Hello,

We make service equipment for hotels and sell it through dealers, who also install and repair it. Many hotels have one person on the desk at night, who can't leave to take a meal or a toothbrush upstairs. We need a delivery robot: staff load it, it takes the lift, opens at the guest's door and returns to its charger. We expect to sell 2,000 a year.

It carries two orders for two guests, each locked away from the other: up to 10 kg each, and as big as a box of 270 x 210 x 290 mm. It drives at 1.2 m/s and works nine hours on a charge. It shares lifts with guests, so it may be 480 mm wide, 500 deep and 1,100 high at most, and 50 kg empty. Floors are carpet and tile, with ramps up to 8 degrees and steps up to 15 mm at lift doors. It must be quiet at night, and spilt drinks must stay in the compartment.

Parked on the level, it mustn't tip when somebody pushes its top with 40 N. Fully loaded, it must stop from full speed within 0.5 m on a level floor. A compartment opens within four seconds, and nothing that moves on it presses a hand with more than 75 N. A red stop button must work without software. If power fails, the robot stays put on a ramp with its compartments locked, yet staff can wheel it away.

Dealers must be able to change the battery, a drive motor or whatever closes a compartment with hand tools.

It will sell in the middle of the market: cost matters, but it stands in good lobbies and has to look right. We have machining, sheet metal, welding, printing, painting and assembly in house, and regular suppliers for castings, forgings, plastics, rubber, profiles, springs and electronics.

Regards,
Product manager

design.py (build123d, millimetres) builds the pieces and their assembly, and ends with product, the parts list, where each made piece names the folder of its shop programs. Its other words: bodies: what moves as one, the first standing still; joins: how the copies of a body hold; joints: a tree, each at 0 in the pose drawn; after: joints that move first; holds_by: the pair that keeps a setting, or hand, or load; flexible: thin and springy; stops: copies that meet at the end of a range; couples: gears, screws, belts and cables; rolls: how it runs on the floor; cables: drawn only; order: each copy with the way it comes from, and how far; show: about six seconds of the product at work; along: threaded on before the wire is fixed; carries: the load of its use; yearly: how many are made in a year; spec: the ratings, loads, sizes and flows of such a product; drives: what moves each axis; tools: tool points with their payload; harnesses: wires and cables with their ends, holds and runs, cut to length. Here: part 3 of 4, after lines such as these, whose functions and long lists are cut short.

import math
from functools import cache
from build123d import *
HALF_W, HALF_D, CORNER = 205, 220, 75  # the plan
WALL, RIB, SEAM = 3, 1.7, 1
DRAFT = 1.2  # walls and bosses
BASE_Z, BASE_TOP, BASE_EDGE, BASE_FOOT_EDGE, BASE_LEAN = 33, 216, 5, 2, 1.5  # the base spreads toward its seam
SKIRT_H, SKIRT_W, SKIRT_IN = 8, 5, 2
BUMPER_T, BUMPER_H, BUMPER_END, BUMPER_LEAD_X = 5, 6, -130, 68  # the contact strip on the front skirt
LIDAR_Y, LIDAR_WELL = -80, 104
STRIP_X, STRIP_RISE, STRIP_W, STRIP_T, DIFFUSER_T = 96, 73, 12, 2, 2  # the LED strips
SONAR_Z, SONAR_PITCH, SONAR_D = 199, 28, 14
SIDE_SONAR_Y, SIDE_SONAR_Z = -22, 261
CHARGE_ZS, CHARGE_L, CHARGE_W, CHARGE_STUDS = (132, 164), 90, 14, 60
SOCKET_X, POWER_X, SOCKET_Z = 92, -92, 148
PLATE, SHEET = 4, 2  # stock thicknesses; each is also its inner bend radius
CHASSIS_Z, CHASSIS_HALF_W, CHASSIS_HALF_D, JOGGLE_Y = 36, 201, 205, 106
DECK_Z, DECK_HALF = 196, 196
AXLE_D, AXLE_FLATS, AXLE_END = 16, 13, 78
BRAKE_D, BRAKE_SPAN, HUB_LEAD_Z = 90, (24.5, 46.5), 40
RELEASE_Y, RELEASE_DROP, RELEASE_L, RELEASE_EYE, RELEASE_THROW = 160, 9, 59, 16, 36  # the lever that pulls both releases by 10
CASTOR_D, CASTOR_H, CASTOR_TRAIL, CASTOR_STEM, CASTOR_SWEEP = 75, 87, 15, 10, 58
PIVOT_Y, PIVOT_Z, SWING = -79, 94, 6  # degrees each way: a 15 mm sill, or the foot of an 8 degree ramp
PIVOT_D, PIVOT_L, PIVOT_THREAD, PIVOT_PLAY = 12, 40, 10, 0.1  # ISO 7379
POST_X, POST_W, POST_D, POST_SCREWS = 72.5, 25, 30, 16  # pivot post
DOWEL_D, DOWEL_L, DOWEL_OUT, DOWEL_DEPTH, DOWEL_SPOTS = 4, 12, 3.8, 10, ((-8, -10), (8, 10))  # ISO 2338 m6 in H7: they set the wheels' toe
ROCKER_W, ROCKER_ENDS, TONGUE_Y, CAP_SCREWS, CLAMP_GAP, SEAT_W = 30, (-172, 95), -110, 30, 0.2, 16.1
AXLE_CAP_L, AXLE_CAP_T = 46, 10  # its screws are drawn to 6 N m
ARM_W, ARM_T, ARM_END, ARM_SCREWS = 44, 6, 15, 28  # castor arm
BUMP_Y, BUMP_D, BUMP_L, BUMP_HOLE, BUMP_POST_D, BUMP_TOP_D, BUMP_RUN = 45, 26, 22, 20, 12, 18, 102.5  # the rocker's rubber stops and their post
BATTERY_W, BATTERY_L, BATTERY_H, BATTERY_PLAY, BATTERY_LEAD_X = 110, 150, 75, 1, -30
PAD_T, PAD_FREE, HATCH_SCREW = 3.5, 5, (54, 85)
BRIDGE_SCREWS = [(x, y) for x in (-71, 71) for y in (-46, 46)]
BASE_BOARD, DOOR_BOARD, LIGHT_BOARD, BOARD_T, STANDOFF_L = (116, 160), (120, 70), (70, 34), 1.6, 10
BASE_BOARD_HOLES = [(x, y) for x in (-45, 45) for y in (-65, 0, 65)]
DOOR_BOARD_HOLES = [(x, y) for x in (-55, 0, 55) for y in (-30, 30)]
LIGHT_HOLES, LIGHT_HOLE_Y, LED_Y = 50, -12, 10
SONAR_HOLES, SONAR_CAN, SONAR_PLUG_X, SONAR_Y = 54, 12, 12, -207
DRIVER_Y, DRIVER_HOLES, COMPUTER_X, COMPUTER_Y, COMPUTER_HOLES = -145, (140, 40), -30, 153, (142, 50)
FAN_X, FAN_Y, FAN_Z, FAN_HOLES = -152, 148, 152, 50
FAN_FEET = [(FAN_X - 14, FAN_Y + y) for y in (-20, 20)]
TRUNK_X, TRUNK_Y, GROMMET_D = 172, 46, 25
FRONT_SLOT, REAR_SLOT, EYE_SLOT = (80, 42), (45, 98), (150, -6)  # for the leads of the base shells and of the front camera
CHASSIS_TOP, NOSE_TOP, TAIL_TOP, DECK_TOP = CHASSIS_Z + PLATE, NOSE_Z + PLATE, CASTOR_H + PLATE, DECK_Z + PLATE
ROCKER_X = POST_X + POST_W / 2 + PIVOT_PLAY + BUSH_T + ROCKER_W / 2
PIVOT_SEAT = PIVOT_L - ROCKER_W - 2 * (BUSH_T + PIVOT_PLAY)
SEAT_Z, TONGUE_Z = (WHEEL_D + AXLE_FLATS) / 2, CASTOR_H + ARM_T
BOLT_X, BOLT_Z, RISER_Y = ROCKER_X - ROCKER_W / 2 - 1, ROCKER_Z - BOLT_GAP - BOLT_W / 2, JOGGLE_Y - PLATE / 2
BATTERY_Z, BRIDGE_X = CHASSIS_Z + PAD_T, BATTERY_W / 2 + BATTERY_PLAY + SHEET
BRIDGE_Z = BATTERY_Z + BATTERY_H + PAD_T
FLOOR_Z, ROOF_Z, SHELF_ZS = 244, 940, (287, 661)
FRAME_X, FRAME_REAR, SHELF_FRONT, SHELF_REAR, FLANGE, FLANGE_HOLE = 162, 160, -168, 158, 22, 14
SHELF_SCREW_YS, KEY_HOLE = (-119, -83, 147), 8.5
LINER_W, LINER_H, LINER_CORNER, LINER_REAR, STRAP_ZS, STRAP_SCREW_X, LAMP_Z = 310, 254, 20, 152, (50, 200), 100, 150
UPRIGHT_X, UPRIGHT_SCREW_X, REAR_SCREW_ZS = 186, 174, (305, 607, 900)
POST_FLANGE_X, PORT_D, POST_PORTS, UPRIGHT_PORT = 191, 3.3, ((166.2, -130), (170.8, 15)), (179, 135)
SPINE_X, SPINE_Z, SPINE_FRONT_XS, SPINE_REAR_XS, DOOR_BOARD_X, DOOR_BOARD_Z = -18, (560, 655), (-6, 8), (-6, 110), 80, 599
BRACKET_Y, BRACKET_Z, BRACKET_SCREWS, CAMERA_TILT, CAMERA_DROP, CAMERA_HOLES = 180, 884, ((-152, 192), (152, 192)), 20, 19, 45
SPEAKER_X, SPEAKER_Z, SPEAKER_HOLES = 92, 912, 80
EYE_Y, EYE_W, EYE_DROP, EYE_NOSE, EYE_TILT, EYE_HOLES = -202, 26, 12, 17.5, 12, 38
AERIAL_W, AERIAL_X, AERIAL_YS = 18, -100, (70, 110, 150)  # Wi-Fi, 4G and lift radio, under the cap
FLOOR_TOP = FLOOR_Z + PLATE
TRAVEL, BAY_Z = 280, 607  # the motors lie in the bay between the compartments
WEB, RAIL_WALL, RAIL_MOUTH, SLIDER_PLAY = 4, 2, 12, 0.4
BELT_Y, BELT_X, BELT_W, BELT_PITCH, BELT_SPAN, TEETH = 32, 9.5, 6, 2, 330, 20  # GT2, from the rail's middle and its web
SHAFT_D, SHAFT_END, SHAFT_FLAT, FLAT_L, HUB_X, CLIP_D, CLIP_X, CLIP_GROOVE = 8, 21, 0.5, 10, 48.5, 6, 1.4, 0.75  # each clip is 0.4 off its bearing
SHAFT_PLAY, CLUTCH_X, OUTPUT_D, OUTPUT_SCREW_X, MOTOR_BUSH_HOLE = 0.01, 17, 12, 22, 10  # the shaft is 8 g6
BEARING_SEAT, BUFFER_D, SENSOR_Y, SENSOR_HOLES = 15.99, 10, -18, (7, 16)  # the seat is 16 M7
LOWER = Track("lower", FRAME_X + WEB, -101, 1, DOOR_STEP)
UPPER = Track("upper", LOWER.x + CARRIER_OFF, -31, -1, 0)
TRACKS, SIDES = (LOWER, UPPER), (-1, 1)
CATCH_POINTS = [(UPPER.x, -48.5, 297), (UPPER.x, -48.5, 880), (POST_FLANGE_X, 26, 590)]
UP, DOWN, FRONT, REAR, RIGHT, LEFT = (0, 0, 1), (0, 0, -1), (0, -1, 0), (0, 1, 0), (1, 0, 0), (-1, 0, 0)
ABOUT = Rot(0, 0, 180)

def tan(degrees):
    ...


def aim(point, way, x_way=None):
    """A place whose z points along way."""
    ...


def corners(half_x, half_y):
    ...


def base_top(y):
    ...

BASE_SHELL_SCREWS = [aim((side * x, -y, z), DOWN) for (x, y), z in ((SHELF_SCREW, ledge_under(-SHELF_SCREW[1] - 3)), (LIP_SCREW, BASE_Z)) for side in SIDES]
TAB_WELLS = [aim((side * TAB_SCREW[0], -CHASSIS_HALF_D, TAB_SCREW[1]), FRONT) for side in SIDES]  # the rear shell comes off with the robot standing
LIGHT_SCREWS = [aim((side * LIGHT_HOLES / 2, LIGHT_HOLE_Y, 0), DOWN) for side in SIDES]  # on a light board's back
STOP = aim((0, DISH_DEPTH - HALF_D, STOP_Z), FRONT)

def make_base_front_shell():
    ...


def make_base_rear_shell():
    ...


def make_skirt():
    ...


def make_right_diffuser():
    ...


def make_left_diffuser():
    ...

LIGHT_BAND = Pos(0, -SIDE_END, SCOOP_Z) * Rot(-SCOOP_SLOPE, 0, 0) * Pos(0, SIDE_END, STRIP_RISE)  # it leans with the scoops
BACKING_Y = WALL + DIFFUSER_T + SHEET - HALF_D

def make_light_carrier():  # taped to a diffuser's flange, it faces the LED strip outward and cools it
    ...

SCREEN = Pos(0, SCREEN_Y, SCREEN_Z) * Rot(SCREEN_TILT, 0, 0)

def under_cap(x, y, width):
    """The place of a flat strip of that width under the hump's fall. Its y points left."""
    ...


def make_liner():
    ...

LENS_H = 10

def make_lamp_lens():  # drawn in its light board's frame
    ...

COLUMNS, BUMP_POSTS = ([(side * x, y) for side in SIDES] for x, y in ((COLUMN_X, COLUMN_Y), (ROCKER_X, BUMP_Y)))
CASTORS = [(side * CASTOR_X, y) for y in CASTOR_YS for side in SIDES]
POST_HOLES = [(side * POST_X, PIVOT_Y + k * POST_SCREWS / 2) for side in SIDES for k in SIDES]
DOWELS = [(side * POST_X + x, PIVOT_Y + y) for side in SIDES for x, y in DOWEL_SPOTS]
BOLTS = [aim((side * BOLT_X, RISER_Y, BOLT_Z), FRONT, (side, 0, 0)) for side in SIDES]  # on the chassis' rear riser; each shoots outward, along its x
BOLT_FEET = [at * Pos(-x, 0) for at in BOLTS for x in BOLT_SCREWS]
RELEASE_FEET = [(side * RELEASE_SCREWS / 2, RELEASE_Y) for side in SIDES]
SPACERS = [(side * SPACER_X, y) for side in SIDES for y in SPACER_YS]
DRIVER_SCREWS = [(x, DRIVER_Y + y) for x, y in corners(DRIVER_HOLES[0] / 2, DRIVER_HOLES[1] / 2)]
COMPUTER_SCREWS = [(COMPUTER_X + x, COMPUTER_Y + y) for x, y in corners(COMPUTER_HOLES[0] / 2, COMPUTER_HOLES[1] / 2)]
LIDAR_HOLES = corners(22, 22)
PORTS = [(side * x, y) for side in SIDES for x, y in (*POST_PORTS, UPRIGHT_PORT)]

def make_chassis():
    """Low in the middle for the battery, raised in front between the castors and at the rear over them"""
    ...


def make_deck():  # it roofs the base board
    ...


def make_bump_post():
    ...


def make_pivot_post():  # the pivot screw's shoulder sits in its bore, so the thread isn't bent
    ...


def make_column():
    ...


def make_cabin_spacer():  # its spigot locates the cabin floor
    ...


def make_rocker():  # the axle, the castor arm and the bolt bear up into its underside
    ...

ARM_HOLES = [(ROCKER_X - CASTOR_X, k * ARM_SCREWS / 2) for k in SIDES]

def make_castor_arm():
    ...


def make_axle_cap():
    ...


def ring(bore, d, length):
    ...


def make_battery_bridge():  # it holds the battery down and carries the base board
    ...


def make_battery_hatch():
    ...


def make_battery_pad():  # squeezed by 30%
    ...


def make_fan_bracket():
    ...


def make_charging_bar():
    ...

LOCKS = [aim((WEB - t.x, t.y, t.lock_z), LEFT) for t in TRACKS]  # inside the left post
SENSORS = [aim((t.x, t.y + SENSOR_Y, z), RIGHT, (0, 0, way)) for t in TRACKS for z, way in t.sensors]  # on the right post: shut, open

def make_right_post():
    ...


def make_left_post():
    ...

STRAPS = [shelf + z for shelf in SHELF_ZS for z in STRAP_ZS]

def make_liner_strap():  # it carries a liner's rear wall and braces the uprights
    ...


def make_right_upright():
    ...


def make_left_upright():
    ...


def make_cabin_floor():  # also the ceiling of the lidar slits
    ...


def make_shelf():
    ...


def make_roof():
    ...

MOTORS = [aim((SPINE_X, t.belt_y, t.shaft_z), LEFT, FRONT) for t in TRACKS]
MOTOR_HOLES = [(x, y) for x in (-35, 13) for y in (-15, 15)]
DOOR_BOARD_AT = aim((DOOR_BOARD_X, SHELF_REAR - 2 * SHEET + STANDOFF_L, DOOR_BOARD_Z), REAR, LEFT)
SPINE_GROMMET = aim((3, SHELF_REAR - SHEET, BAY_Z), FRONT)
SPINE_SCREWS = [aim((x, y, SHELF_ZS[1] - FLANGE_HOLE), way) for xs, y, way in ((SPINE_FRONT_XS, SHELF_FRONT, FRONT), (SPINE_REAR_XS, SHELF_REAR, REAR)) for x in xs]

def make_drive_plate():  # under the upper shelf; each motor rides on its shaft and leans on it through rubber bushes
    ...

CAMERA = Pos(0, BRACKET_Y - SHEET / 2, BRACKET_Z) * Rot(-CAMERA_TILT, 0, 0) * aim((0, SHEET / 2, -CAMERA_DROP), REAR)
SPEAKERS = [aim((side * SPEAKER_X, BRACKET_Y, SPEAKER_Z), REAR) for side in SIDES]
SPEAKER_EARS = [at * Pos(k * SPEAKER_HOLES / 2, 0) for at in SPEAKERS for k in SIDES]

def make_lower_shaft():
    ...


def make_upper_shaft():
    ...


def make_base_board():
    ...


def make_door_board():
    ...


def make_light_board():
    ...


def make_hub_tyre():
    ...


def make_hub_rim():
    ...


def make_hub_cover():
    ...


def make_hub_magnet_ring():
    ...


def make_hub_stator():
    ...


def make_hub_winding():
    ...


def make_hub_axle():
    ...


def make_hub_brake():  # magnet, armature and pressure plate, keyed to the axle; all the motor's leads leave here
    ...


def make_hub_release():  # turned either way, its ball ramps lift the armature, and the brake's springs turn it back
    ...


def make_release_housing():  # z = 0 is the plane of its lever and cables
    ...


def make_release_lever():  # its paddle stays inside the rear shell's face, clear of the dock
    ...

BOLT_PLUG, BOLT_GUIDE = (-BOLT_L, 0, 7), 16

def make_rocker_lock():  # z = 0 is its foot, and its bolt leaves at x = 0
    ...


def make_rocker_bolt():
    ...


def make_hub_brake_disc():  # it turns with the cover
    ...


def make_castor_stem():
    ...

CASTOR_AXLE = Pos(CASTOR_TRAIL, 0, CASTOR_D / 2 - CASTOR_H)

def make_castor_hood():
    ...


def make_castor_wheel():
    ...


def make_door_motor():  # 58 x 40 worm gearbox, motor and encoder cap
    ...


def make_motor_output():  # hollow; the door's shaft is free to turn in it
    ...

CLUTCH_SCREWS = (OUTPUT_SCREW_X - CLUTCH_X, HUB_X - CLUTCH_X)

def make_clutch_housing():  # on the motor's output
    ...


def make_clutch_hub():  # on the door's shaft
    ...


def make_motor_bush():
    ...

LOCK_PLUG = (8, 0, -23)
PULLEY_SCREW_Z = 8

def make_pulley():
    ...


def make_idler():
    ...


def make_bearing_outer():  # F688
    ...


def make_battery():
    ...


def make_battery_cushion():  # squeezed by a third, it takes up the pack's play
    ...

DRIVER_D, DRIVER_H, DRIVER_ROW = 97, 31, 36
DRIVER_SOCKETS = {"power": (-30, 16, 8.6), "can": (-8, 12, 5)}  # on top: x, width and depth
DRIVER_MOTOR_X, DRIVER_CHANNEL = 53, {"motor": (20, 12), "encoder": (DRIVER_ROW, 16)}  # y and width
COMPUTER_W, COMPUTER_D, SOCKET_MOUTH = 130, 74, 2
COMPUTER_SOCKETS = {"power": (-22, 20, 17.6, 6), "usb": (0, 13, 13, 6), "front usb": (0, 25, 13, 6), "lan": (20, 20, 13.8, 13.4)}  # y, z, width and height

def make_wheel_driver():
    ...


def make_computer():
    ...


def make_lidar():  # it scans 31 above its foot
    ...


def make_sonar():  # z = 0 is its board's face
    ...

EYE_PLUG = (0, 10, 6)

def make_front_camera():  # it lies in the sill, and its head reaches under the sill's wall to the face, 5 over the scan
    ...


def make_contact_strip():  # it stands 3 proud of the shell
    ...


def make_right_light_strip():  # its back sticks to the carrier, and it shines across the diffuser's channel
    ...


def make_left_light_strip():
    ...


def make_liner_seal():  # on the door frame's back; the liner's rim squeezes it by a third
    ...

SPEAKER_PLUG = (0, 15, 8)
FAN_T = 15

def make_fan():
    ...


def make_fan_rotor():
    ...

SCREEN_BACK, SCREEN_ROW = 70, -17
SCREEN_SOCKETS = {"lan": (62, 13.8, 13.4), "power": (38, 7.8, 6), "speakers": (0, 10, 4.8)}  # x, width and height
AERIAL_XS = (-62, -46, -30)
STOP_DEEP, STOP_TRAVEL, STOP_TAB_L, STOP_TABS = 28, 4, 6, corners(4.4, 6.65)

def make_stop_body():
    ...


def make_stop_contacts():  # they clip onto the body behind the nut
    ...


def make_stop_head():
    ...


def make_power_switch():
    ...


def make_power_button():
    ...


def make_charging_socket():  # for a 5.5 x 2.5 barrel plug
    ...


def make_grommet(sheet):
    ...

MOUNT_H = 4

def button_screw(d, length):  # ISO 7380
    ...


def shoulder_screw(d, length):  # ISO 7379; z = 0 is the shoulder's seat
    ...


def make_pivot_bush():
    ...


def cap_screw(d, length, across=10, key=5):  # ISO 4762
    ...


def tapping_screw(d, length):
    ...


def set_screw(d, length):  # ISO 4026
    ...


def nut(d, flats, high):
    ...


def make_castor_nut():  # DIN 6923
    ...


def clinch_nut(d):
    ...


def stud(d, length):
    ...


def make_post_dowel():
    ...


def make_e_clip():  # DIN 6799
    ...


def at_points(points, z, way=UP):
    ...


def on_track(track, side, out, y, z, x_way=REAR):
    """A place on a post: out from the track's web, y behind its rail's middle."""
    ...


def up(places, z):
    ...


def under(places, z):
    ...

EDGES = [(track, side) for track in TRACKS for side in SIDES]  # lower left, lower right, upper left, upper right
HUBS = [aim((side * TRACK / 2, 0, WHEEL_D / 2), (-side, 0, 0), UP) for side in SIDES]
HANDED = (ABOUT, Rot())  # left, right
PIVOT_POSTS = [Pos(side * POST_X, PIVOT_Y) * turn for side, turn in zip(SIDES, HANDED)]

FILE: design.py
PIVOTS = [at * aim((POST_W / 2 - PIVOT_SEAT, 0, PIVOT_Z), RIGHT) for at in PIVOT_POSTS]
BUSHES = [aim((side * ROCKER_X + k * ROCKER_W / 2, PIVOT_Y, PIVOT_Z), (k, 0, 0)) for side in SIDES for k in SIDES]
ARMS = [Pos(*castor, CASTOR_H) * turn for castor, turn in zip(CASTORS, HANDED)]
AXLE_CAPS = [aim((side * ROCKER_X, 0, SEAT_Z - AXLE_FLATS), DOWN, REAR) for side in SIDES]
SWIVELS = [aim((x, y, CASTOR_H), UP, REAR) for x, y in CASTORS]
CUSHIONS = [aim((-x * (BATTERY_W / 2 + BATTERY_PLAY), -y * (BATTERY_L / 2 + BATTERY_PLAY), BRIDGE_Z - 15), (x, y, 0)) for x, y, _ in (RIGHT, LEFT, REAR, FRONT)]
BASE_BOARD_AT = Pos(0, 0, BRIDGE_Z + STANDOFF_L)
DRIVER, COMPUTER, LIDAR = Pos(0, DRIVER_Y, NOSE_TOP), Pos(COMPUTER_X, COMPUTER_Y, TAIL_TOP), Pos(0, LIDAR_Y, DECK_TOP)
EYE = Pos(0, EYE_Y, FLOOR_TOP)
FAN = aim((FAN_X, FAN_Y, FAN_Z), RIGHT)
FAN_EARS = [FAN * Pos(x, y) for x, y in corners(FAN_HOLES / 2, FAN_HOLES / 2)]
POWER, SOCKET = (aim((x, HALF_D, SOCKET_Z), REAR) for x in (POWER_X, SOCKET_X))
RELEASE = Pos(0, RELEASE_Y, DECK_Z - RELEASE_DROP)
RELEASE_LEVER = RELEASE * Rot(0, 0, -RELEASE_THROW / 2)  # to the right: the brakes work
BARS = [aim((0, HALF_D + SHEET, z), FRONT) for z in CHARGE_ZS]
STUDS = [at * Pos(side * CHARGE_STUDS / 2, 0) for at in BARS for side in SIDES]
RINGS = up(STUDS[1::2], SHEET + WALL + 3.2)
SONARS = [aim((0, SONAR_Y, SONAR_Z), FRONT), *(aim((side * (UPPER.x + SONAR_CAN + BOARD_T), SIDE_SONAR_Y, SIDE_SONAR_Z), (side, 0, 0)) for side in SIDES)]
SONAR_EARS = [at * Pos(k * SONAR_HOLES / 2, 0) for at in SONARS for k in SIDES]
LAMPS = [aim((0, LINER_REAR + LENS_H + BOARD_T, z + LAMP_Z - LED_Y), FRONT) for z in SHELF_ZS]
BOARD_POSTS = [at * Pos(x, y) for at, points in ((BASE_BOARD_AT, BASE_BOARD_HOLES), (DOOR_BOARD_AT, DOOR_BOARD_HOLES)) for x, y in points]
SHELF_SCREWS = [aim((side * (FRAME_X + WEB), y, z - FLANGE_HOLE), (side, 0, 0)) for z in SHELF_ZS for side in SIDES for y in SHELF_SCREW_YS]
CATCHES = [aim((side * x, y, z), (side, 0, 0)) for side in SIDES for x, y, z in CATCH_POINTS]
CLUTCHES = under(MOTORS, CLUTCH_X - SPINE_X)
JOURNALS = [on_track(t, side, 0, BELT_Y, t.shaft_z, FRONT) for t, side in EDGES]
IDLERS = [on_track(t, side, 0, BELT_Y, t.idler_z) for t, side in EDGES]
IDLER_SPACER, IDLER_CORE = 5, 9
SLIDERS = [on_track(t, side, 0, 0, z) for t, side in EDGES for z in t.slider_zs]

GRIPS = [on_track(t, side, 0, 0, BAY_Z) for t, side in EDGES]
AERIALS = [under_cap(AERIAL_X, y, AERIAL_W) for y in AERIAL_YS]


# ================================================================ Wiring

# The boards' plugs: name, place on the board
BASE_PLUGS = {
    "J1": ("Battery", (-30, 72), ["GND", "VBAT"]),
    "J2": ("Wheel power", (-30, -72), ["GND", "VMOT"]),
    "J3": ("Trunk", (51, 24), ["VSYS", "VDOOR", "CANH", "GND", "GND", "CANL"]),
    "J4": ("Rear shell", (16, 72), ["VSWITCH", "VSYS", "BARS", "SOCKET", "GND", "GND"]),
    "J5": ("Computer", (53, 46), ["+12V", "GND", "CANH", "CANL", "SCAN", "SCAN_SET"]),
    "J6": ("Fan", (-16, 72), ["+12V", "FAN_LOW"]),
    "J7": ("Front shell", (53, -26), ["VSYS", "COIL", "ENABLE", "GND", "+5V", "TRIG", "ECHO", "GND", "+12V", "LIGHT_LOW", "+12V", "LIGHT_LOW", "BUMPER", "GND"]),
    "J8": ("Lidar", (-2, -56), ["+5V", "GND", "SCAN", "SCAN_SET"]),
    "J9": ("Wheel bus", (-10, -72), ["CANH", "CANL", "GND", "ENABLE", "GND"]),
    "J10": ("Left brake", (8, -72), ["COIL", "BRAKE_LOW"]),
    "J11": ("Right brake", (20, -72), ["COIL", "BRAKE_LOW"]),
    "J12": ("Battery bus", (-5, 72), ["CANH", "CANL", "GND"]),
    "J13": ("Rocker locks", (37, 73), ["COIL", "BOLT_LOW", "COIL", "BOLT_LOW"]),
}
DOOR_PLUGS = {
    "J1": ("Trunk", (-51, -10), ["VSYS", "VDOOR", "CANH", "+12V", "GND", "GND", "CANL", "GND"]),
    "J2": ("Right post", (-28, 28), [net for k in range(1, 5) for net in ("+12V", f"END{k}", "GND")] + ["+5V", "TRIG", "ECHO_R", "GND"]),
    "J3": ("Motors", (54, 0), [net for k in (1, 2) for net in (f"MOTOR_A{k}", f"MOTOR_B{k}", "+3V3", "GND", f"ENC_A{k}", f"ENC_B{k}")]),
    "J4": ("Left post", (38, 28), ["+5V", "TRIG", "ECHO_L", "GND", "+12V", "LOCK1_LOW", "+12V", "LOCK2_LOW"]),
    "J5": ("Lower lamp", (16, -28), ["+12V", "LAMP1_LOW"]),
    "J6": ("Upper lamp", (16, 28), ["+12V", "LAMP2_LOW"]),
}
LIGHT_PLUGS = {"J1": ("Supply", (0, -8), ["+12V", "GND"])}

# Tie mounts: the copy that each sticks to, its place, the way it looks, the way its bundle runs
FLANGE_FACE, WEB_FACE, STRAP_FACE, ROOF_TOP = POST_FLANGE_X - 3, UPPER.x - WEB, FRAME_REAR + SHEET, ROOF_Z + SHEET
COMPUTER_FACE, SHELL_FACE = COMPUTER_Y - COMPUTER_D / 2, HALF_D - WALL
HANDS = (("left", -1), ("right", 1))


def under_top(shell, x, y):
    """A mount under a base shell's sloping top; its bundle runs toward the seam."""
    way = -math.copysign(1, y)
    return shell, (x, y, base_top(-abs(y)) - WALL), (0, way * tan(DRAFT), -1), (0, way, tan(DRAFT)), 5.4


MOUNTS = {
    **{f"{hand} hub": (f"Pivot post-{k}", (side * (POST_X - POST_W / 2), PIVOT_Y, 168), (-side, 0, 0), FRONT, 6.6) for k, (hand, side) in enumerate(HANDS, 1)},
    "front": ("Base front shell-1", (50, -SHELL_FACE, 172), REAR, UP, 5.4),
    "left light": ("Base front shell-1", (0, -SHELL_FACE, 108), REAR, LEFT, 2),
    "strip foot": ("Base front shell-1", (BUMPER_LEAD_X, -SHELL_FACE, 54), REAR, DOWN, 2),
    **{f"front top {k}": under_top("Base front shell-1", *at) for k, at in enumerate(((48, -172), (90, -100), (90, -45)), 1)},
    "front link": ("Deck-1", (72, 2, DECK_Z), DOWN, FRONT, 5.4),
    "rear": ("Base rear shell-1", (-50, SHELL_FACE, 180), FRONT, UP, 5.4),
    "charge": ("Base rear shell-1", (0, SHELL_FACE, SOCKET_Z), FRONT, RIGHT, 4),
    **{f"rear top {k}": under_top("Base rear shell-1", -48, y) for k, y in enumerate((172, 100), 1)},
    "rear link": ("Deck-1", (REAR_SLOT[0], 132, DECK_TOP), UP, REAR, 5.4),
    "fan": ("Computer-1", (-72, COMPUTER_FACE, 115), FRONT, LEFT, 2),
    "computer": ("Computer-1", (22, COMPUTER_FACE, 115), FRONT, RIGHT, 4),
    "eye 1": ("Cabin floor-1", (30, -115, FLOOR_TOP), UP, (0.8, 0.6, 0), 4),
    "eye 2": ("Cabin floor-1", (122, -54, FLOOR_TOP), UP, (0.8, 0.6, 0), 4),
    "eye foot": ("Deck-1", (128, 88, DECK_Z), DOWN, (-0.8, 0.6, 0), 4),
    "trunk power": ("Deck-1", (76, 92, DECK_Z), DOWN, (0.6, 0.8, 0), 5),
    "trunk foot": ("Deck-1", (158, 114, DECK_Z), DOWN, (-0.6, 0.8, 0), 8),
    **{f"trunk {k}": ("Right post-1", (FLANGE_FACE, TRUNK_Y, z), LEFT, UP, 8 if z < BAY_Z else 5) for k, z in enumerate((277, 400, 520, 640, 760, 880), 1)},
    "trunk bay": ("Right upright-1", (FRAME_X, 148, 588), LEFT, REAR, 7),
    "trunk head": ("Roof-1", (118, 58, ROOF_TOP), UP, LEFT, 5),
    "speakers": ("Roof-1", (0, 120, ROOF_TOP), UP, REAR, 3),
    "camera": ("Liner strap-3", (145, STRAP_FACE, STRAPS[2]), REAR, UP, 4),
    "camera plug": ("Liner-2", (122, LINER_REAR, 800), REAR, UP, 4),
    **{f"{name} lamp": (f"Liner strap-{k + 1}", (45, STRAP_FACE, STRAPS[k]), REAR, way, 2) for name, k, way in (("lower", 1, DOWN), ("upper", 2, UP))},
    "shelf": ("Shelf-2", (-60, SHELF_REAR, SHELF_ZS[1] - 13), REAR, LEFT, 3),
    "switches": ("Right post-1", (FRAME_X, -90, BAY_Z), LEFT, FRONT, 2.4),
    **{f"{hand} upright": (f"{hand.title()} upright-1", (side * FRAME_X, 148, 618), (-side, 0, 0), FRONT, 3.5 + side / 2) for hand, side in HANDS},
    "right bay": ("Right post-1", (WEB_FACE, -18, BAY_Z), LEFT, FRONT, 4),
    **{f"{hand} post {k}": (f"{hand.title()} post-1", (side * WEB_FACE, -30, z), (-side, 0, 0), DOWN, 2) for hand, side in HANDS for k, z in enumerate((500, 370), 1)},
    "riser": ("Chassis-1", (0, RISER_Y, 72), FRONT, UP, 4),
}
TAPE_START, TAPE_PITCH, STOP_ENDS = 60, 50, STOP * Pos(0, 0, -STOP_DEEP - STOP_TAB_L)
FRONT_PAIR, REAR_PAIR = (84, -4, DECK_TOP + 8), (0, 125, DECK_TOP + 8)  # the base shells' plugs lie on the deck
COLOURS = {"GND": "black", "+12V": "yellow", "+5V": "orange", "+3V3": "violet", "VSYS": "red", "VBAT": "red", "VMOT": "red", "VDOOR": "brown", "VSWITCH": "red", "BARS": "red", "SOCKET": "red",
           "CANH": "white", "CANL": "blue"}


def ties(*names, after=None):
    holds = {}
    for name in names:
        _, at, out, along, d = MOUNTS[name]
        holds[name] = {"tie": f"Tie mount-{list(MOUNTS).index(name) + 1}", "at": Vector(at) + Vector(out) * (MOUNT_H + d / 2), "along": along} | ({"after": after} if after else {})
    return holds


def end(copy, by, place, at, out, row=RIGHT, **more):
    """An end on a bought unit, given in the unit's own frame."""
    turn = lambda way: (place * Pos(way)).position - place.position
    return {"on": copy, "by": by, "at": (place * Pos(at)).position, "out": turn(out), "row": turn(row)} | more


def header(board, ref, **more):
    return {"board": board, "ref": ref} | more


def wires(plug, first, to, size, amps, order=None):
    """From pin first of the board's plug on, one wire for each current, to the other end's pins in that order."""
    nets = plug[2][first - 1:]
    return [[nets[k], f"board.{first + k}", f"{to}.{order[k] if order else k + 1}", f"{size} {COLOURS.get(nets[k], ('green', 'grey', 'white', 'blue')[k % 4])}", current] for k, current in enumerate(amps)]


def light_wires(plug, first, to):
    plus, minus = wires(plug, first, to, "AWG26", (0.1, 0.1))
    return [plus, [f"{minus[0]}>GND", *minus[1:]]]


def sonar_end(k):
    return end(f"Sonar-{k + 1}", "JST PH 4", SONARS[k], (SONAR_PLUG_X, 0, -BOARD_T - 6), DOWN, REAR)


def computer_end(socket, by, **more):
    return end("Computer-1", by, COMPUTER, (COMPUTER_W / 2, *COMPUTER_SOCKETS[socket][:2]), RIGHT, REAR, **more)


def screen_end(x, by, **more):
    return end("Screen computer-1", by, SCREEN, (x, SCREEN_BACK, SCREEN_ROW), REAR, **more)


def driver_end(socket, by):
    return end("Wheel driver-1", by, DRIVER, (DRIVER_SOCKETS[socket][0], DRIVER_ROW, DRIVER_H), UP)


def base_lead(name, after, ref, unit_end, via, size, amps, cover=None):
    """A plain lead from the base board to one unit."""
    return {"name": name, "after": after, "ends": {"board": header("Base board-1", ref), "unit": unit_end}, "holds": ties(*(name for name in via if name in MOUNTS)),
            "runs": [{"via": ["board", *via, "unit"]} | ({"cover": cover} if cover else {})], "wires": wires(BASE_PLUGS[ref], 1, "unit", size, amps)}


def hub_harness(k, hand, side):
    """The loop from the brake to the tie takes the rocker's swing."""
    socket = lambda name, by: end("Wheel driver-1", by, DRIVER, (side * DRIVER_MOTOR_X, DRIVER_CHANNEL[name][0], DRIVER_H), UP, keyed="reaches its own side only")
    signals = (("+5V", "red"), ("GND", "black"), ("A", "white"), ("B", "grey"), ("HALL_U", "yellow"), ("HALL_V", "green"), ("HALL_W", "blue"))
    tie, ref = f"{hand} hub", f"J{9 + k}"
    return {"name": f"{hand.title()} hub motor", "after": "Chassis screw-1", "holds": ties(tie),
            "ends": {"hub": end(f"Hub brake-{k}", "lead", HUBS[k - 1], (BRAKE_D / 2, 0, HUB_LEAD_Z), RIGHT, UP, pitch=0.6), "motor": socket("motor", "MR30"),
                     "encoder": socket("encoder", "JST PH 7"), "board": header("Base board-1", ref, keyed="either socket will do")},
            "runs": [{"via": ["hub", 140, (side * 100, -12, 172), (side * 62, -44, 172), tie], "cover": "braid"}, {"via": [tie, 80, "motor"], "cover": "braid"},
                     {"via": [tie, 72, "encoder"], "cover": "braid"}, {"via": [tie, 108 - 8 * side, (side * 30, -104, 184), "board"], "cover": "twisted"}],
            "wires": [[f"{hand} {net}", f"hub.{pin}", f"motor.{pin}", f"AWG18 silicone {colour}", 6] for pin, (net, colour) in enumerate(zip("UVW", ("yellow", "green", "blue")), 1)]
            + [[f"{hand} {net}", f"hub.{pin + 3}", f"encoder.{pin}", f"AWG28 flex {colour}", 0.05] for pin, (net, colour) in enumerate(signals, 1)]
            + wires(BASE_PLUGS[ref], 1, "hub", "AWG22 flex", (0.5, 0.5), (11, 12))}


def shell_harnesses(name, ref, pair_at, link_runs, shell):
    """A base shell is wired on the bench. A link on the frame brings the board's plug to it, pin for pin."""
    by = f"Micro-Fit 2x{len(BASE_PLUGS[ref][2]) // 2}"
    half = lambda out, mate: {"by": by, "at": pair_at, "out": out, "row": RIGHT, "mates": mate, "after": f"@base {name}"}
    link = {"name": f"{name.title()} link", "after": "Column screw-3", "holds": ties(f"{name} link"),
            "ends": {"board": header("Base board-1", ref), "pair": half(REAR, f"{name.title()} shell.board")}, "runs": [{"via": link_runs, "cover": "braid"}],
            "wires": [[net, pin, pin.replace("board", "pair"), size, amps] for net, pin, _, size, amps in shell["wires"]]}
    return link, shell | {"name": f"{name.title()} shell", "ends": shell["ends"] | {"board": half(FRONT, f"{name.title()} link.pair")}}


def strip_end(hand, side):
    return end(f"{hand.title()} light strip-1", "lead", LIGHT_BAND, (side * (STRIP_X + 4), BACKING_Y - SHEET, 0), REAR, UP, pitch=4)


def shaft_tape(hand, side):
    """It keeps the leads under the upper door's shaft."""
    return {f"{hand} shaft": {"by": "tape", "on": f"{hand.title()} post-1", "at": (side * (POST_PORTS[1][0] - 6), POST_PORTS[1][1], BAY_Z), "along": FRONT}}


def sonar_runs(hand, side):
    first, second = f"{hand} post 1", f"{hand} post 2"
    return [[f"{hand} upright", 136, f"{hand} shaft"], [first, 131, second], [second, 150, (side * 167, -20, 300), (side * 160, -30, 256), "sonar"]]


def switch_runs(k):
    """Through the post's hole in the bay, then taped along the web, under the door carrier's way."""
    track = TRACKS[(k - 1) // 2]
    y, way = track.y + SENSOR_Y, -track.sensors[(k - 1) % 2][1]
    tapes = list(switch_tapes(k))
    start = "switches" if track is LOWER else "right bay"
    return [[start, 99, (track.x - 9, y + 5, BAY_Z + way), (track.x - 2, y, BAY_Z + way), (track.x + 4, y, BAY_Z + way * 9), (track.x + 2, y, BAY_Z + way * 35), tapes[0]],
            *([a, TAPE_PITCH + 0.3, b] for a, b in zip(tapes, tapes[1:])), [tapes[-1], 54, f"switch {k}"]]


def switch_tapes(k):
    track = TRACKS[(k - 1) // 2]
    z, way = track.sensors[(k - 1) % 2]
    return {f"switch {k} tape {n}": {"by": "tape", "on": "Right post-1", "at": (track.x + 1, track.y + SENSOR_Y, BAY_Z - way * (TAPE_START + n * TAPE_PITCH)), "along": (0, 0, -way)}
            for n in range(round(abs(z - BAY_Z) / TAPE_PITCH) - 2)}


def lamp_harness(k, name, ref, way):
    return {"name": f"{name.title()} lamp", "after": f"Strap screw-{4 * k}", "holds": ties(f"{name} lamp"),
            "ends": {"board": header("Door board-1", ref, keyed="reaches its own socket only"), "lamp": header(f"Light board-{k}", "J1")},
            "runs": [["board", 100, (60, 186, DOOR_BOARD_Z + way * 48), f"{name} lamp"], [f"{name} lamp", 110, (10, 184, LAMPS[k - 1].position.Z - 8 - way * 14), "lamp"]],
            "wires": light_wires(DOOR_PLUGS[ref], 1, "lamp")}


# Rails: VBAT, 25.2 V from the pack, 30 A. VMOT, through fuse F1 (15 A) and the stop relays K1 and K2 in series: wheel driver, 8 A, and through F3 (3 A) VDOOR for the door bridges, 0.7 A.
# VSYS, through F2 (4 A) and the power switch, 2.6 A: brakes, rocker locks, and on each board a 12 V 2 A, a 5 V 1 A and a 3.3 V converter. BARS and SOCKET, 29.4 V 3.5 A, each through its diode, then F4 (5 A).
# Base 12 V: computer with cameras, fan, light strips. Base 5 V: lidar, front sonar. Door 12 V: screen, lamps, end switches, locks. Door 5 V: side sonars. Door 3.3 V: door encoders.
# Hub motors and their encoders: wheel driver. Their brakes, 0.5 A each: Q5 of the base board. All by the hub motor harnesses.
# Rocker locks, 0.1 A each, and 1.5 A for a tenth of a second before the brakes lift: Q6 of the base board, by "Rocker locks".
# Door motors and their encoders: bridges U6 and U7 of the door board, by "Door motors". Door locks: its Q3 and Q4, by "Left post".
# Stop button, by "Front shell": one contact feeds both relays' coils, the brakes and the rocker locks, the other enables the wheel driver.
# It cuts wheels and doors, shoots the rocker bolts and applies the brakes at once, without the controller.
# Front sonar and contact strip: "Front shell". Side sonars and end switches: "Left post" and "Right post". Fan: Q3 of the base board, by "Fan". Lidar: "Lidar" and "Computer".
# Front camera: "Front camera". Rear camera and screen: "Trunk". The pack reports its current, charge and temperature on the bus, by "Battery".
SIGNAL = 0.02
HARNESSES = [
    {"name": "Battery", "after": "Hatch screw-1", "holds": {"fork": {"at": (-68, 84, 172), "along": (0.6, 0, 0.8)}},  # long enough to lay the pack beside its hatch
     "ends": {"board": header("Base board-1", "J1"), "bus": header("Base board-1", "J12"),
              "pack": end("Battery-1", "lead", Pos(0, 0, BATTERY_Z), (BATTERY_LEAD_X, BATTERY_L / 2, 58), REAR, pitch=2)},
     "runs": [{"via": ["pack", 165, (-52, 100, 98), (-74, 98, 122), (-92, 108, 146), (-84, 90, 154), "fork"], "cover": "braid"}, ["fork", 78, (-44, 78, 186), "board"], ["fork", 115, (-30, 88, 188), (-8, 78, 170), "bus"]],
     "wires": wires(BASE_PLUGS["J1"], 1, "pack", "AWG14 silicone", (10, 10))
     + [[net, f"bus.{pin}", f"pack.{pin + 2}", f"AWG26 {COLOURS[net]}", SIGNAL] for pin, net in enumerate(BASE_PLUGS["J12"][2], 1)]},
    base_lead("Wheel power", "Chassis screw-1", "J2", driver_end("power", "XT60"), [100, (-30, -90, 172)], "AWG14 silicone", (8, 8)),
    base_lead("Wheel bus", "Chassis screw-1", "J9", driver_end("can", "JST PH 5"), [88, (-8, -90, 156)], "AWG26", [SIGNAL] * 5, "twisted"),
    base_lead("Computer", "Chassis screw-1", "J5", computer_end("power", "JST XH 6"), [140, (56, 68, 154), (36, 92, 130), (4, 100, 118), "computer", 60, (54, 120, 113)], "AWG24", (1.3, 1.3, *[SIGNAL] * 4), "twisted"),
    base_lead("Fan", "Chassis screw-1", "J6", end("Fan-1", "lead", FAN, (-30, -15, 4), LEFT, REAR, pitch=1.2), [115, (-17, 90, 150), (-34, 108, 120), "fan", 96, (-112, 110, 122), (-142, 106, 135)], "AWG26", (0.13, 0.13), "twisted"),
    base_lead("Lidar", "Column screw-3", "J8", end("Lidar-1", "JST XH 4", LIDAR, (0, 0, 0), DOWN), [75, (0, -62, 172)], "AWG26", (0.4, 0.4, SIGNAL, SIGNAL)),
    {"name": "Rocker locks", "after": "Chassis screw-1", "holds": ties("riser"),
     "ends": {"board": header("Base board-1", "J13"),
              **{hand: end(f"Rocker lock-{k}", "JST XH 2", BOLTS[k - 1], BOLT_PLUG, LEFT, REAR, keyed="either socket will do") for k, (hand, _) in enumerate(HANDS, 1)}},
     "runs": [{"via": ["board", 125, (34, 84, 160), (18, 88, 120), "riser"], "cover": "twisted"}, *(["riser", 62, (side * 14, 98, 52), hand] for hand, side in HANDS)],
     "wires": [wire for hand, side in HANDS for wire in wires(BASE_PLUGS["J13"], side + 2, hand, "AWG22", (0.1, 0.1))]},
    *(hub_harness(k, hand, side) for k, (hand, side) in enumerate(HANDS, 1)),
    *shell_harnesses("front", "J7", FRONT_PAIR, ["board", 80, (58, -24, 176), "front link", 105, (79, 48, 192), (81, 42, 208), "pair"], {
        "after": "Contact strip-1", "holds": ties("front", "left light", "strip foot", "front top 1", "front top 2", "front top 3"),
        "ends": {"sonar": sonar_end(0), **{f"{hand} bar": strip_end(hand, side) for hand, side in HANDS},
                 "stop": end("Stop contacts-1", "solder", STOP_ENDS, (0, 0, 0), DOWN, pins={str(k): (STOP_ENDS * Pos(x, y)).position for k, (x, y) in enumerate(STOP_TABS, 1)}),
                 "strip": end("Contact strip-1", "lead", Pos(), (BUMPER_LEAD_X, SKIRT_IN - HALF_D, BASE_Z - BUMPER_H / 2), REAR, pitch=1.2)},
        "runs": [{"via": ["board", 36, "front top 3", 56, "front top 2", 90, "front top 1", 62, (49, -204, 201), "front"], "cover": "braid"},
                 ["front", 115, (40, -190, 152), (14, -172, 180), "sonar"], ["front", 138, (48, -184, 138), (24, -135, 148), "stop"],
                 ["front", 100, (34, -208, 116), "left light", 135, (-70, -200, 134), "left bar"], ["front", 95, (76, -194, 146), "right bar"],
                 ["front", 122, "strip foot", 32, (BUMPER_LEAD_X, -209, 35), "strip"]],
        "wires": wires(BASE_PLUGS["J7"], 1, "stop", "AWG22", (1.3, 1.3, SIGNAL, SIGNAL)) + wires(BASE_PLUGS["J7"], 5, "sonar", "AWG26", [SIGNAL] * 4)
        + [wire for first, to, amps in ((9, "left bar", 0.1), (11, "right bar", 0.1), (13, "strip", SIGNAL)) for wire in wires(BASE_PLUGS["J7"], first, to, "AWG26", (amps, amps))]}),
    # The rear leads lie folded on the deck, so that the shell comes clear of the chassis before it is unplugged
    *shell_harnesses("rear", "J4", REAR_PAIR, ["board", 110, (36, 86, 180), (*REAR_SLOT, DECK_Z), "rear link", 110, (23, 178, 206), "pair"], {
        "after": "Bar nut-5", "holds": ties("rear", "charge", "rear top 1", "rear top 2"),
        "ends": {"switch": end("Power switch-1", "spade 2.8", POWER, (0, 0, -26), DOWN, pitch=8),
                 "socket": end("Charging socket-1", "solder", SOCKET, (0, 0, -18), DOWN, pitch=6),
                 "minus": end("Bar stud-2", "ring M4", RINGS[0], (0, 0, 0), RIGHT, UP), "plus": end("Bar stud-4", "ring M4", RINGS[1], (0, 0, 0), RIGHT, UP)},
        "runs": [{"via": ["board", 130, (-24, 58, 207), "rear top 2", 73, "rear top 1", 56, (-49, 204, 202), "rear"], "cover": "braid"},
                 ["rear", 125, (-54, 190, 146), (-74, 156, 146), "switch"], ["rear", 72, (-38, 204, 150), "charge"],
                 ["charge", 125, (70, 180, 148), "socket"],
                 ["charge", 110, (66, 198, 138), "minus"], ["charge", 110, (66, 198, 160), "plus"]],
        "wires": wires(BASE_PLUGS["J4"], 1, "switch", "AWG20", (2.6, 2.6)) + wires(BASE_PLUGS["J4"], 3, "plus", "AWG20", [3.5]) + wires(BASE_PLUGS["J4"], 4, "socket", "AWG20", (3.5, 3.5))
        + wires(BASE_PLUGS["J4"], 6, "minus", "AWG20", [3.5])}),
    {"name": "Front camera", "after": "Front camera screw-1", "holds": ties("eye 1", "eye 2") | ties("eye foot", after="Cabin screw-1"),
     "ends": {"eye": end("Front camera-1", "USB-C", EYE, EYE_PLUG, REAR), "usb": computer_end("front usb", "USB-A", after="Cabin screw-1", keyed="either socket will do")},
     "runs": [["eye", 68, "eye 1", 112, "eye 2", 200, (*EYE_SLOT, FLOOR_Z), (163, 28, 220), (163, 54, 194), "eye foot", 150, (104, 120, 164), (100, 148, 128), "usb"]],
     "cables": [{"kind": "USB cable", "d": 4, "from": "usb", "to": "eye", "amps": 0.4}]},
    {"name": "Door motors", "after": "Board screw-7", "holds": {"fork": {"at": SPINE_GROMMET.position + Vector(0, -12, 0), "along": FRONT}},
     "ends": {"board": header("Door board-1", "J3"),
              **{t.name: end(f"Door motor-{k}", "JST PH 6", MOTORS[k - 1], (-104, 0, -16.5), LEFT, REAR, keyed="by length") for k, t in enumerate(TRACKS, 1)}},
     "runs": [["board", 80, (14, 192, 603), "fork"], ["fork", 115, (0, 100, 592), "lower"], ["fork", 45, "upper"]],
     "wires": [wire for first, t in zip((1, 7), TRACKS) for wire in wires(DOOR_PLUGS["J3"], first, t.name, "AWG24", (0.7, 0.7, *[SIGNAL] * 4))]},
    {"name": "Left post", "after": "Roof screw-1", "holds": ties("shelf", "left upright", "left post 1", "left post 2") | shaft_tape("left", -1),
     "ends": {"board": header("Door board-1", "J4"), "sonar": sonar_end(1),
              **{f"lock {k}": end(f"Door lock-{k}", "JST PH 2", at, LOCK_PLUG, RIGHT, UP, keyed="by length") for k, at in enumerate(LOCKS, 1)}},
     "runs": [["board", 120, (22, 186, 636), "shelf"], ["shelf", 120, (-142, 168, 624), "left upright"], *sonar_runs("left", -1),
              ["left shaft", 135, (-166, -12, 580), "left post 1"], ["left shaft", 115, (-154, -30, 616), "lock 1"], ["left shaft", 40, "lock 2"]],
     "wires": wires(DOOR_PLUGS["J4"], 1, "sonar", "AWG28", [SIGNAL] * 4) + [wire for k in (1, 2) for wire in wires(DOOR_PLUGS["J4"], 2 * k + 3, f"lock {k}", "AWG26", (0.1, 0.1))]},
    {"name": "Right post", "after": "Roof screw-1",
     "holds": ties("right upright", "right bay", "right post 1", "right post 2", "switches") | shaft_tape("right", 1)
     | {name: tape for k in range(1, 5) for name, tape in switch_tapes(k).items()},
     "ends": {"board": header("Door board-1", "J2"), "sonar": sonar_end(2), **{f"switch {k}": end(f"End switch-{k}", "JST GH 3", at, (22, 0, 3), RIGHT, REAR, keyed="reaches its own switch only") for k, at in enumerate(SENSORS, 1)}},
     "runs": [["board", 95, (130, 194, 626), "right upright"], *sonar_runs("right", 1), ["right shaft", 35, "right bay", 130, (168, -42, 585), "right post 1"],
              ["right bay", 80, (158, -54, BAY_Z), "switches"], *(run for k in range(1, 5) for run in switch_runs(k))],
     "wires": [wire for k in range(1, 5) for wire in wires(DOOR_PLUGS["J2"], 3 * k - 2, f"switch {k}", "AWG28", [SIGNAL] * 3)] + wires(DOOR_PLUGS["J2"], 13, "sonar", "AWG28", [SIGNAL] * 4)},
    {"name": "Trunk", "after": "Cabin screw-1",
     "holds": ties("trunk power", "trunk foot", *(f"trunk {k}" for k in range(1, 7)), "trunk bay", "trunk head") | ties("camera", "camera plug", after="Strap screw-8")
     | {"fork": {"at": (TRUNK_X + 8, TRUNK_Y, 545), "along": UP}, "screen fork": {"at": (52, 90, 952), "along": FRONT}},
     "ends": {"board": header("Base board-1", "J3"), "doors": header("Door board-1", "J1"), "usb": computer_end("usb", "USB-A"), "lan": computer_end("lan", "RJ45"),
              "screen lan": screen_end(SCREEN_SOCKETS["lan"][0], "RJ45"), "screen": screen_end(SCREEN_SOCKETS["power"][0], "JST XH 2"),
              "eye": end("Depth camera-1", "USB-C", CAMERA, (45, 0, 12), RIGHT, UP)},
     "runs": [{"via": ["board", 105, (56, 42, 182), "trunk power", 110, (118, 132, 186), "trunk foot"], "cover": "braid"},
              ["usb", 150, (118, 156, 130), "trunk foot"], ["lan", 150, (116, 170, 138), "trunk foot"],
              {"via": ["trunk foot", 149, (TRUNK_X, 62, 196), (TRUNK_X + 2, TRUNK_Y, FLOOR_Z), "trunk 1"], "cover": "braid"},
              {"via": ["trunk 1", 123.5, "trunk 2", 120.5, "trunk 3", 25, "fork", 96, "trunk 4", 121, "trunk 5", 121, "trunk 6"], "cover": "braid"},
              ["fork", 130, (168, 72, 580), "trunk bay"], ["trunk bay", 85, (146, 200, 584), "doors"], ["trunk bay", 150, (156, 186, 620), "camera", 95, "camera plug", 110, (112, 176, 846), "eye"],
              ["trunk 6", 130, (TRUNK_X + 1, TRUNK_Y, ROOF_Z), (152, 52, 954), "trunk head"],
              # The screen's leads lie in loops on the roof: they are plugged in with the cap stood up on its front edge
              {"via": ["trunk head", 280, (92, 80, 947), (128, 130, 946), (95, 172, 946), (54, 140, 946), "screen fork"], "cover": "braid"},
              ["screen fork", 80, "screen lan"], ["screen fork", 100, (40, 45, 962), "screen"]],
     "wires": wires(BASE_PLUGS["J3"], 1, "doors", "AWG22", (0.7, 0.7, SIGNAL, 0.7, 0.7, SIGNAL), (1, 2, 3, 5, 6, 7))
     + [["+12V", "doors.4", "screen.1", "AWG22 yellow", 0.7], ["GND", "doors.8", "screen.2", "AWG22 black", 0.7]],
     "cables": [{"kind": "Cat6 slim patch cable", "d": 3.6, "from": "lan", "to": "screen lan"}, {"kind": "USB cable", "d": 4, "from": "usb", "to": "eye", "amps": 0.4}]},
    lamp_harness(1, "lower", "J5", -1), lamp_harness(2, "upper", "J6", 1),
    {"name": "Speakers", "after": "Cabin screw-1", "holds": ties("speakers") | {"fork": {"at": (0, 206, SPEAKER_Z), "along": DOWN}},
     "ends": {"screen": screen_end(SCREEN_SOCKETS["speakers"][0], "JST PH 4"),
              **{hand: end(f"Speaker-{k}", "JST PH 2", SPEAKERS[k - 1], SPEAKER_PLUG, REAR, keyed="by colour") for k, (hand, _) in enumerate(HANDS, 1)}},
     "runs": [{"via": ["screen", 380, (-4, 40, 950), (-60, 56, 945), (-125, 62, 945), (-140, 90, 945), (-110, 112, 945), (-30, 86, 945), "speakers"], "cover": "twisted"},
              {"via": ["speakers", 122, (0, 200, 948), (0, 209, 936), "fork"], "cover": "sleeve"}, *(["fork", 110, (side * 68, 196, 884), hand] for hand, side in HANDS)],
     "wires": [[f"{hand} speaker {sign}", f"screen.{side + 1 + pin}", f"{hand}.{pin}", f"AWG26 {colour}", 0.8] for hand, side in HANDS
               for pin, sign, colour in ((1, "+", "red" if side > 0 else "white"), (2, "-", "black"))]},
    # The aerials are plugged in on the bench, and come off with the cap
    *({"name": f"Aerial {k}", "after": "Aerial-1", "ends": {"aerial": end(f"Aerial-{k}", "lead", at, (0, -25, 1.5), FRONT), "radio": screen_end(x, "U.FL", exit=DOWN, keyed="by colour")},
       "holds": {"tape": {"by": "tape", "on": "Cap-1", "at": (under_cap(x, 44, 0) * Pos(0, 0, 0.6)).position, "along": FRONT}},
       "runs": [["aerial", 49 * k - 14, "tape"], ["tape", 78, (x, 22, 970), (x, 8, 957), "radio"]], "cables": [{"kind": "coax 1.13", "d": 1.13, "from": "aerial", "to": "radio"}]}
      for k, (at, x) in enumerate(zip(AERIALS, AERIAL_XS), 1)),
]


if __name__ == "__main__":
    assembly = Compound(children=[
        # Running gear
        Location() * make_chassis(),  # Chassis-1
        *[at * make_castor_stem() for at in SWIVELS],  # Castor stem
        *[at * make_castor_hood() for at in SWIVELS],  # Castor hood
        *[at * CASTOR_AXLE * Rot(90 * side, 0, 0) * make_castor_wheel() for at in SWIVELS for side in SIDES],  # Castor wheel
        *[at * make_castor_nut() for at in up(SWIVELS[:2], ARM_T) + up(SWIVELS[2:], PLATE)],  # Castor nut
        *[at * make_castor_arm() for at in ARMS],  # Castor arm
        *[arm * at * cap_screw(6, 16) for arm in ARMS for at in at_points(ARM_HOLES, 0, DOWN)],  # Arm screw
        *[Pos(side * ROCKER_X, 0) * make_rocker() for side in SIDES],  # Rocker
        *[at * make_pivot_bush() for at in BUSHES],  # Pivot bush
        *[at * shoulder_screw(PIVOT_D, PIVOT_L) for at in PIVOTS],  # Pivot screw
        *[at * make_pivot_post() for at in PIVOT_POSTS],  # Pivot post
        *[at * make_post_dowel() for at in at_points(DOWELS, CHASSIS_TOP - DOWEL_OUT)],  # Post dowel
        *[at * make_rocker_lock() for at in BOLTS],  # Rocker lock
        *[at * make_rocker_bolt() for at in BOLTS],  # Rocker bolt
        *[at * button_screw(5, 10) for at in under(BOLT_FEET, PLATE)],  # Riser screw
        *[at * make_hub_axle() for at in HUBS],  # Hub axle
        *[at * make_hub_stator() for at in HUBS],  # Hub stator
        *[at * make_hub_winding() for at in HUBS],  # Hub winding
        *[at * ring(20, 54, BOARD_T) for at in up(HUBS, 6)],  # Hub encoder
        *[at * make_hub_brake() for at in HUBS],  # Hub brake
        *[at * make_hub_brake_disc() for at in HUBS],  # Hub brake disc
        *[at * make_hub_release() for at in HUBS],  # Hub release
        *[at * make_hub_rim() for at in HUBS],  # Hub rim
        *[at * make_hub_cover() for at in HUBS],  # Hub cover
        *[at * make_hub_magnet_ring() for at in HUBS],  # Hub magnet ring
        *[at * ring(12.04, 28, 8) for at in up(HUBS, -16)],  # Hub outer bearing
        *[at * ring(17.04, 35, 10) for at in up(HUBS, 13)],  # Hub inner bearing
        *[at * make_hub_tyre() for at in HUBS],  # Hub tyre
        *[at * make_axle_cap() for at in AXLE_CAPS],  # Axle cap
        *[at * Pos(k * CAP_SCREWS / 2, 0, AXLE_CAP_T) * cap_screw(6, 20) for at in AXLE_CAPS for k in SIDES],  # Axle screw
        *[at * make_bump_post() for at in at_points(BUMP_POSTS, CHASSIS_TOP)],  # Bump post
        *[at * ring(BUMP_POST_D - 0.2, BUMP_D, BUMP_L) for at in at_points(BUMP_POSTS, CHASSIS_TOP) + at_points(BUMP_POSTS, CHASSIS_TOP + BUMP_RUN, DOWN)],  # Bump stop
        *[at * cap_screw(6, 16) for at in at_points(POST_HOLES + BUMP_POSTS, CHASSIS_Z, DOWN) + at_points(POST_HOLES + BUMP_POSTS, DECK_TOP)],  # Post screw
        *[at * make_column() for at in at_points(COLUMNS, TAIL_TOP)],  # Column
        *[at * cap_screw(6, 16) for at in at_points(COLUMNS, CASTOR_H, DOWN) + at_points(COLUMNS, DECK_TOP)],  # Column screw
        Pos(0, 0, DECK_Z) * make_deck(),  # Deck-1
        RELEASE * make_release_housing(),  # Release housing-1
        RELEASE_LEVER * make_release_lever(),  # Release lever-1
        *[at * button_screw(4, 10) for at in at_points(RELEASE_FEET, DECK_TOP)],  # Release screw

        *[at * make_cabin_spacer() for at in at_points(SPACERS, DECK_TOP)],  # Cabin spacer
        *[at * cap_screw(6, 16) for at in at_points(SPACERS, DECK_Z, DOWN)],  # Spacer screw
        *[at * ring(6.4, 17, 3) for at in at_points(SPACERS, FLOOR_TOP)],  # Cabin washer
        *[at * cap_screw(6, 16) for at in at_points(SPACERS, FLOOR_TOP + 3)],  # Cabin screw
        # Supply and electronics of the base
        Pos(0, 0, BATTERY_Z) * make_battery(),  # Battery-1
        *[Pos(0, 0, z) * make_battery_pad() for z in (BRIDGE_Z - PAD_FREE, CHASSIS_Z)],  # Battery pad
        *[at * make_battery_cushion() for at in CUSHIONS],  # Battery cushion
        Pos(0, 0, CHASSIS_Z - SHEET) * make_battery_hatch(),  # Battery hatch-1
        *[at * button_screw(4, 6) for at in at_points(corners(*HATCH_SCREW), CHASSIS_Z - SHEET, DOWN)],  # Hatch screw
        Location() * make_battery_bridge(),  # Battery bridge-1
        *[at * button_screw(4, 6) for at in at_points(BRIDGE_SCREWS, CHASSIS_TOP + SHEET) + at_points(DRIVER_SCREWS, NOSE_TOP + SHEET) + at_points(COMPUTER_SCREWS + FAN_FEET, TAIL_TOP + SHEET)],  # Chassis screw
        *[at * ring(3, 4.2, STANDOFF_L) for at in up(BOARD_POSTS, -STANDOFF_L)],  # Board standoff
        BASE_BOARD_AT * make_base_board(),  # Base board-1
        *[at * button_screw(3, 6) for at in up(BOARD_POSTS, BOARD_T)],  # Board screw
        DRIVER * make_wheel_driver(),  # Wheel driver-1
        COMPUTER * make_computer(),  # Computer-1
        Location() * make_fan_bracket(),  # Fan bracket-1
        *[at * clinch_nut(3) for at in under(FAN_EARS + SPEAKER_EARS, SHEET)],  # Clinch nut M3
        FAN * make_fan(),  # Fan-1
        FAN * make_fan_rotor(),  # Fan rotor-1
        *[at * button_screw(3, 20) for at in up(FAN_EARS, FAN_T)],  # Fan screw
        LIDAR * make_lidar(),  # Lidar-1
        *[LIDAR * at * button_screw(3, 10) for at in at_points(LIDAR_HOLES, -PLATE, DOWN)],  # Lidar screw
        # Base shells
        Location() * make_base_front_shell(),  # Base front shell-1
        ABOUT * make_base_rear_shell(),  # Base rear shell-1
        *[Pos(0, 0, BASE_Z) * turn * make_skirt() for turn in (Rot(), ABOUT)],  # Skirt
        Pos(0, 0, BASE_Z) * make_contact_strip(),  # Contact strip-1
        *[at * button_screw(4, 8) for at in BASE_SHELL_SCREWS + [ABOUT * well for well in up(TAB_WELLS, WALL)]],  # Base shell screw
        Location() * make_left_diffuser(),  # Left diffuser-1
        Location() * make_right_diffuser(),  # Right diffuser-1
        *[LIGHT_BAND * turn * make_light_carrier() for turn in (Rot(0, 180, 0), Rot())],  # Light carrier
        LIGHT_BAND * make_left_light_strip(),  # Left light strip-1
        LIGHT_BAND * make_right_light_strip(),  # Right light strip-1
        *[at * make_sonar() for at in SONARS],  # Sonar
        *[at * tapping_screw(2.9, 9.5) for at in under(SONAR_EARS[:2], BOARD_T)],  # Front sonar screw
        STOP * make_stop_body(),  # Stop body-1
        STOP * make_stop_head(),  # Stop head-1
        STOP * make_stop_contacts(),  # Stop contacts-1
        STOP * Pos(0, 0, -WALL - 4) * nut(16, 19, 4),  # Stop nut-1
        POWER * make_power_switch(),  # Power switch-1
        POWER * make_power_button(),  # Power button-1
        POWER * Pos(0, 0, -WALL - 3) * nut(19, 22, 3),  # Switch nut-1
        SOCKET * make_charging_socket(),  # Charging socket-1
        SOCKET * Pos(0, 0, -WALL - 4.3) * nut(12, 14, 4.3),  # Socket nut-1
        *[at * make_charging_bar() for at in BARS],  # Charging bar
        *[at * stud(4, 16) for at in STUDS],  # Bar stud
        *[at * nut(4, 7, 3.2) for at in up(STUDS, SHEET + WALL) + up(RINGS, 0.8)],  # Bar nut
        # Cabin frame
        Pos(0, 0, FLOOR_Z) * make_cabin_floor(),  # Cabin floor-1
        EYE * make_front_camera(),  # Front camera-1
        *[EYE * aim((side * EYE_HOLES / 2, 0, -PLATE), DOWN) * button_screw(3, 8) for side in SIDES],  # Front camera screw
        Location() * make_left_post(),  # Left post-1
        Location() * make_right_post(),  # Right post-1
        Location() * make_left_upright(),  # Left upright-1
        Location() * make_right_upright(),  # Right upright-1
        *[Pos(0, 0, z) * make_shelf() for z in SHELF_ZS],  # Shelf
        *[at * button_screw(4, 10) for at in SHELF_SCREWS],  # Shelf screw
        *[at * clinch_nut(4) for at in under(SHELF_SCREWS, WEB + SHEET)],  # Shelf nut
        Pos(0, 0, ROOF_Z) * make_roof(),  # Roof-1
        *[at * button_screw(4, 16) for at in at_points(PORTS, FLOOR_Z, DOWN)],  # Floor screw
        *[at * button_screw(4, 12) for at in at_points(PORTS, ROOF_Z + SHEET)],  # Roof screw
        Pos(TRUNK_X, TRUNK_Y, FLOOR_Z) * make_grommet(PLATE),  # Floor grommet-1
        *[at * make_grommet(SHEET) for at in [Pos(TRUNK_X, TRUNK_Y, ROOF_Z), SPINE_GROMMET]],  # Sheet grommet
        *[Pos(0, 0, z) * make_liner() for z in SHELF_ZS],  # Liner
        *[Pos(0, 0, z) * make_liner_seal() for z in SHELF_ZS],  # Liner seal
        *[aim((0, FRAME_REAR, z), REAR) * make_liner_strap() for z in STRAPS],  # Liner strap
        *[aim((side * STRAP_SCREW_X, FRAME_REAR + SHEET, z), REAR) * tapping_screw(3.5, 9.5) for z in STRAPS for side in SIDES],  # Liner screw
        *[aim((side * UPRIGHT_SCREW_X, FRAME_REAR + SHEET, z), REAR) * button_screw(4, 8) for z in STRAPS for side in SIDES],  # Strap screw
        *[at * make_lamp_lens() for at in LAMPS],  # Lamp lens
        *[at * make_light_board() for at in LAMPS],  # Light board
        *[board * at * tapping_screw(2.9, 9.5) for board in LAMPS for at in LIGHT_SCREWS],  # Light screw
        # Door drives
        Location() * make_drive_plate(),  # Drive plate-1
        *[at * clinch_nut(4) for at in [*under(SPINE_SCREWS, 2 * SHEET), *at_points(BRACKET_SCREWS, ROOF_Z + SHEET)]],  # Clinch nut M4
        *[at * button_screw(4, 8) for at in [*SPINE_SCREWS, *at_points(BRACKET_SCREWS, ROOF_Z - SHEET, DOWN)]],  # Plate screw
        DOOR_BOARD_AT * make_door_board(),  # Door board-1
        *[at * make_door_motor() for at in MOTORS],  # Door motor
        *[at * make_motor_output() for at in MOTORS],  # Motor output
        *[at * Pos(x, y) * make_motor_bush() for at in MOTORS for x, y in MOTOR_HOLES],  # Motor bush
        *[at * Pos(x, y) * shoulder_screw(5, 6) for at in MOTORS for x, y in MOTOR_HOLES],  # Motor screw
        *[at * make_clutch_housing() for at in CLUTCHES],  # Clutch housing
        *[at * make_clutch_hub() for at in CLUTCHES],  # Clutch hub
        *[at * aim((d / 2 - SHAFT_FLAT + 5, 0, z), RIGHT) * set_screw(4, 5) for at in CLUTCHES for d, z in zip((OUTPUT_D, SHAFT_D), CLUTCH_SCREWS)],  # Clutch screw
        aim((0, LOWER.belt_y, LOWER.shaft_z), RIGHT, FRONT) * make_lower_shaft(),  # Lower shaft-1
        aim((0, UPPER.belt_y, UPPER.shaft_z), RIGHT, FRONT) * make_upper_shaft(),  # Upper shaft-1
        *[at * make_bearing_outer() for at in JOURNALS],  # Bearing outer
        *[at * ring(SHAFT_D, 11, 5) for at in up(JOURNALS, -WEB)],  # Bearing inner
        *[on_track(t, side, CLIP_X, BELT_Y, t.shaft_z, DOWN) * make_e_clip() for t, side in EDGES],  # Shaft clip
        *[at * make_pulley() for at in up(JOURNALS, BELT_X)],  # Pulley
        *[at * screw * set_screw(3, 4) for at in up(JOURNALS, BELT_X + PULLEY_SCREW_Z) for screw in (aim((8 - SHAFT_FLAT, 0, 0), RIGHT), aim((0, 8, 0), REAR))],  # Pulley screw
        *[at * make_idler() for at in up(IDLERS, BELT_X)],  # Idler
        *[at * ring(5.05, 7, IDLER_CORE) for at in up(IDLERS, IDLER_SPACER)],  # Idler core
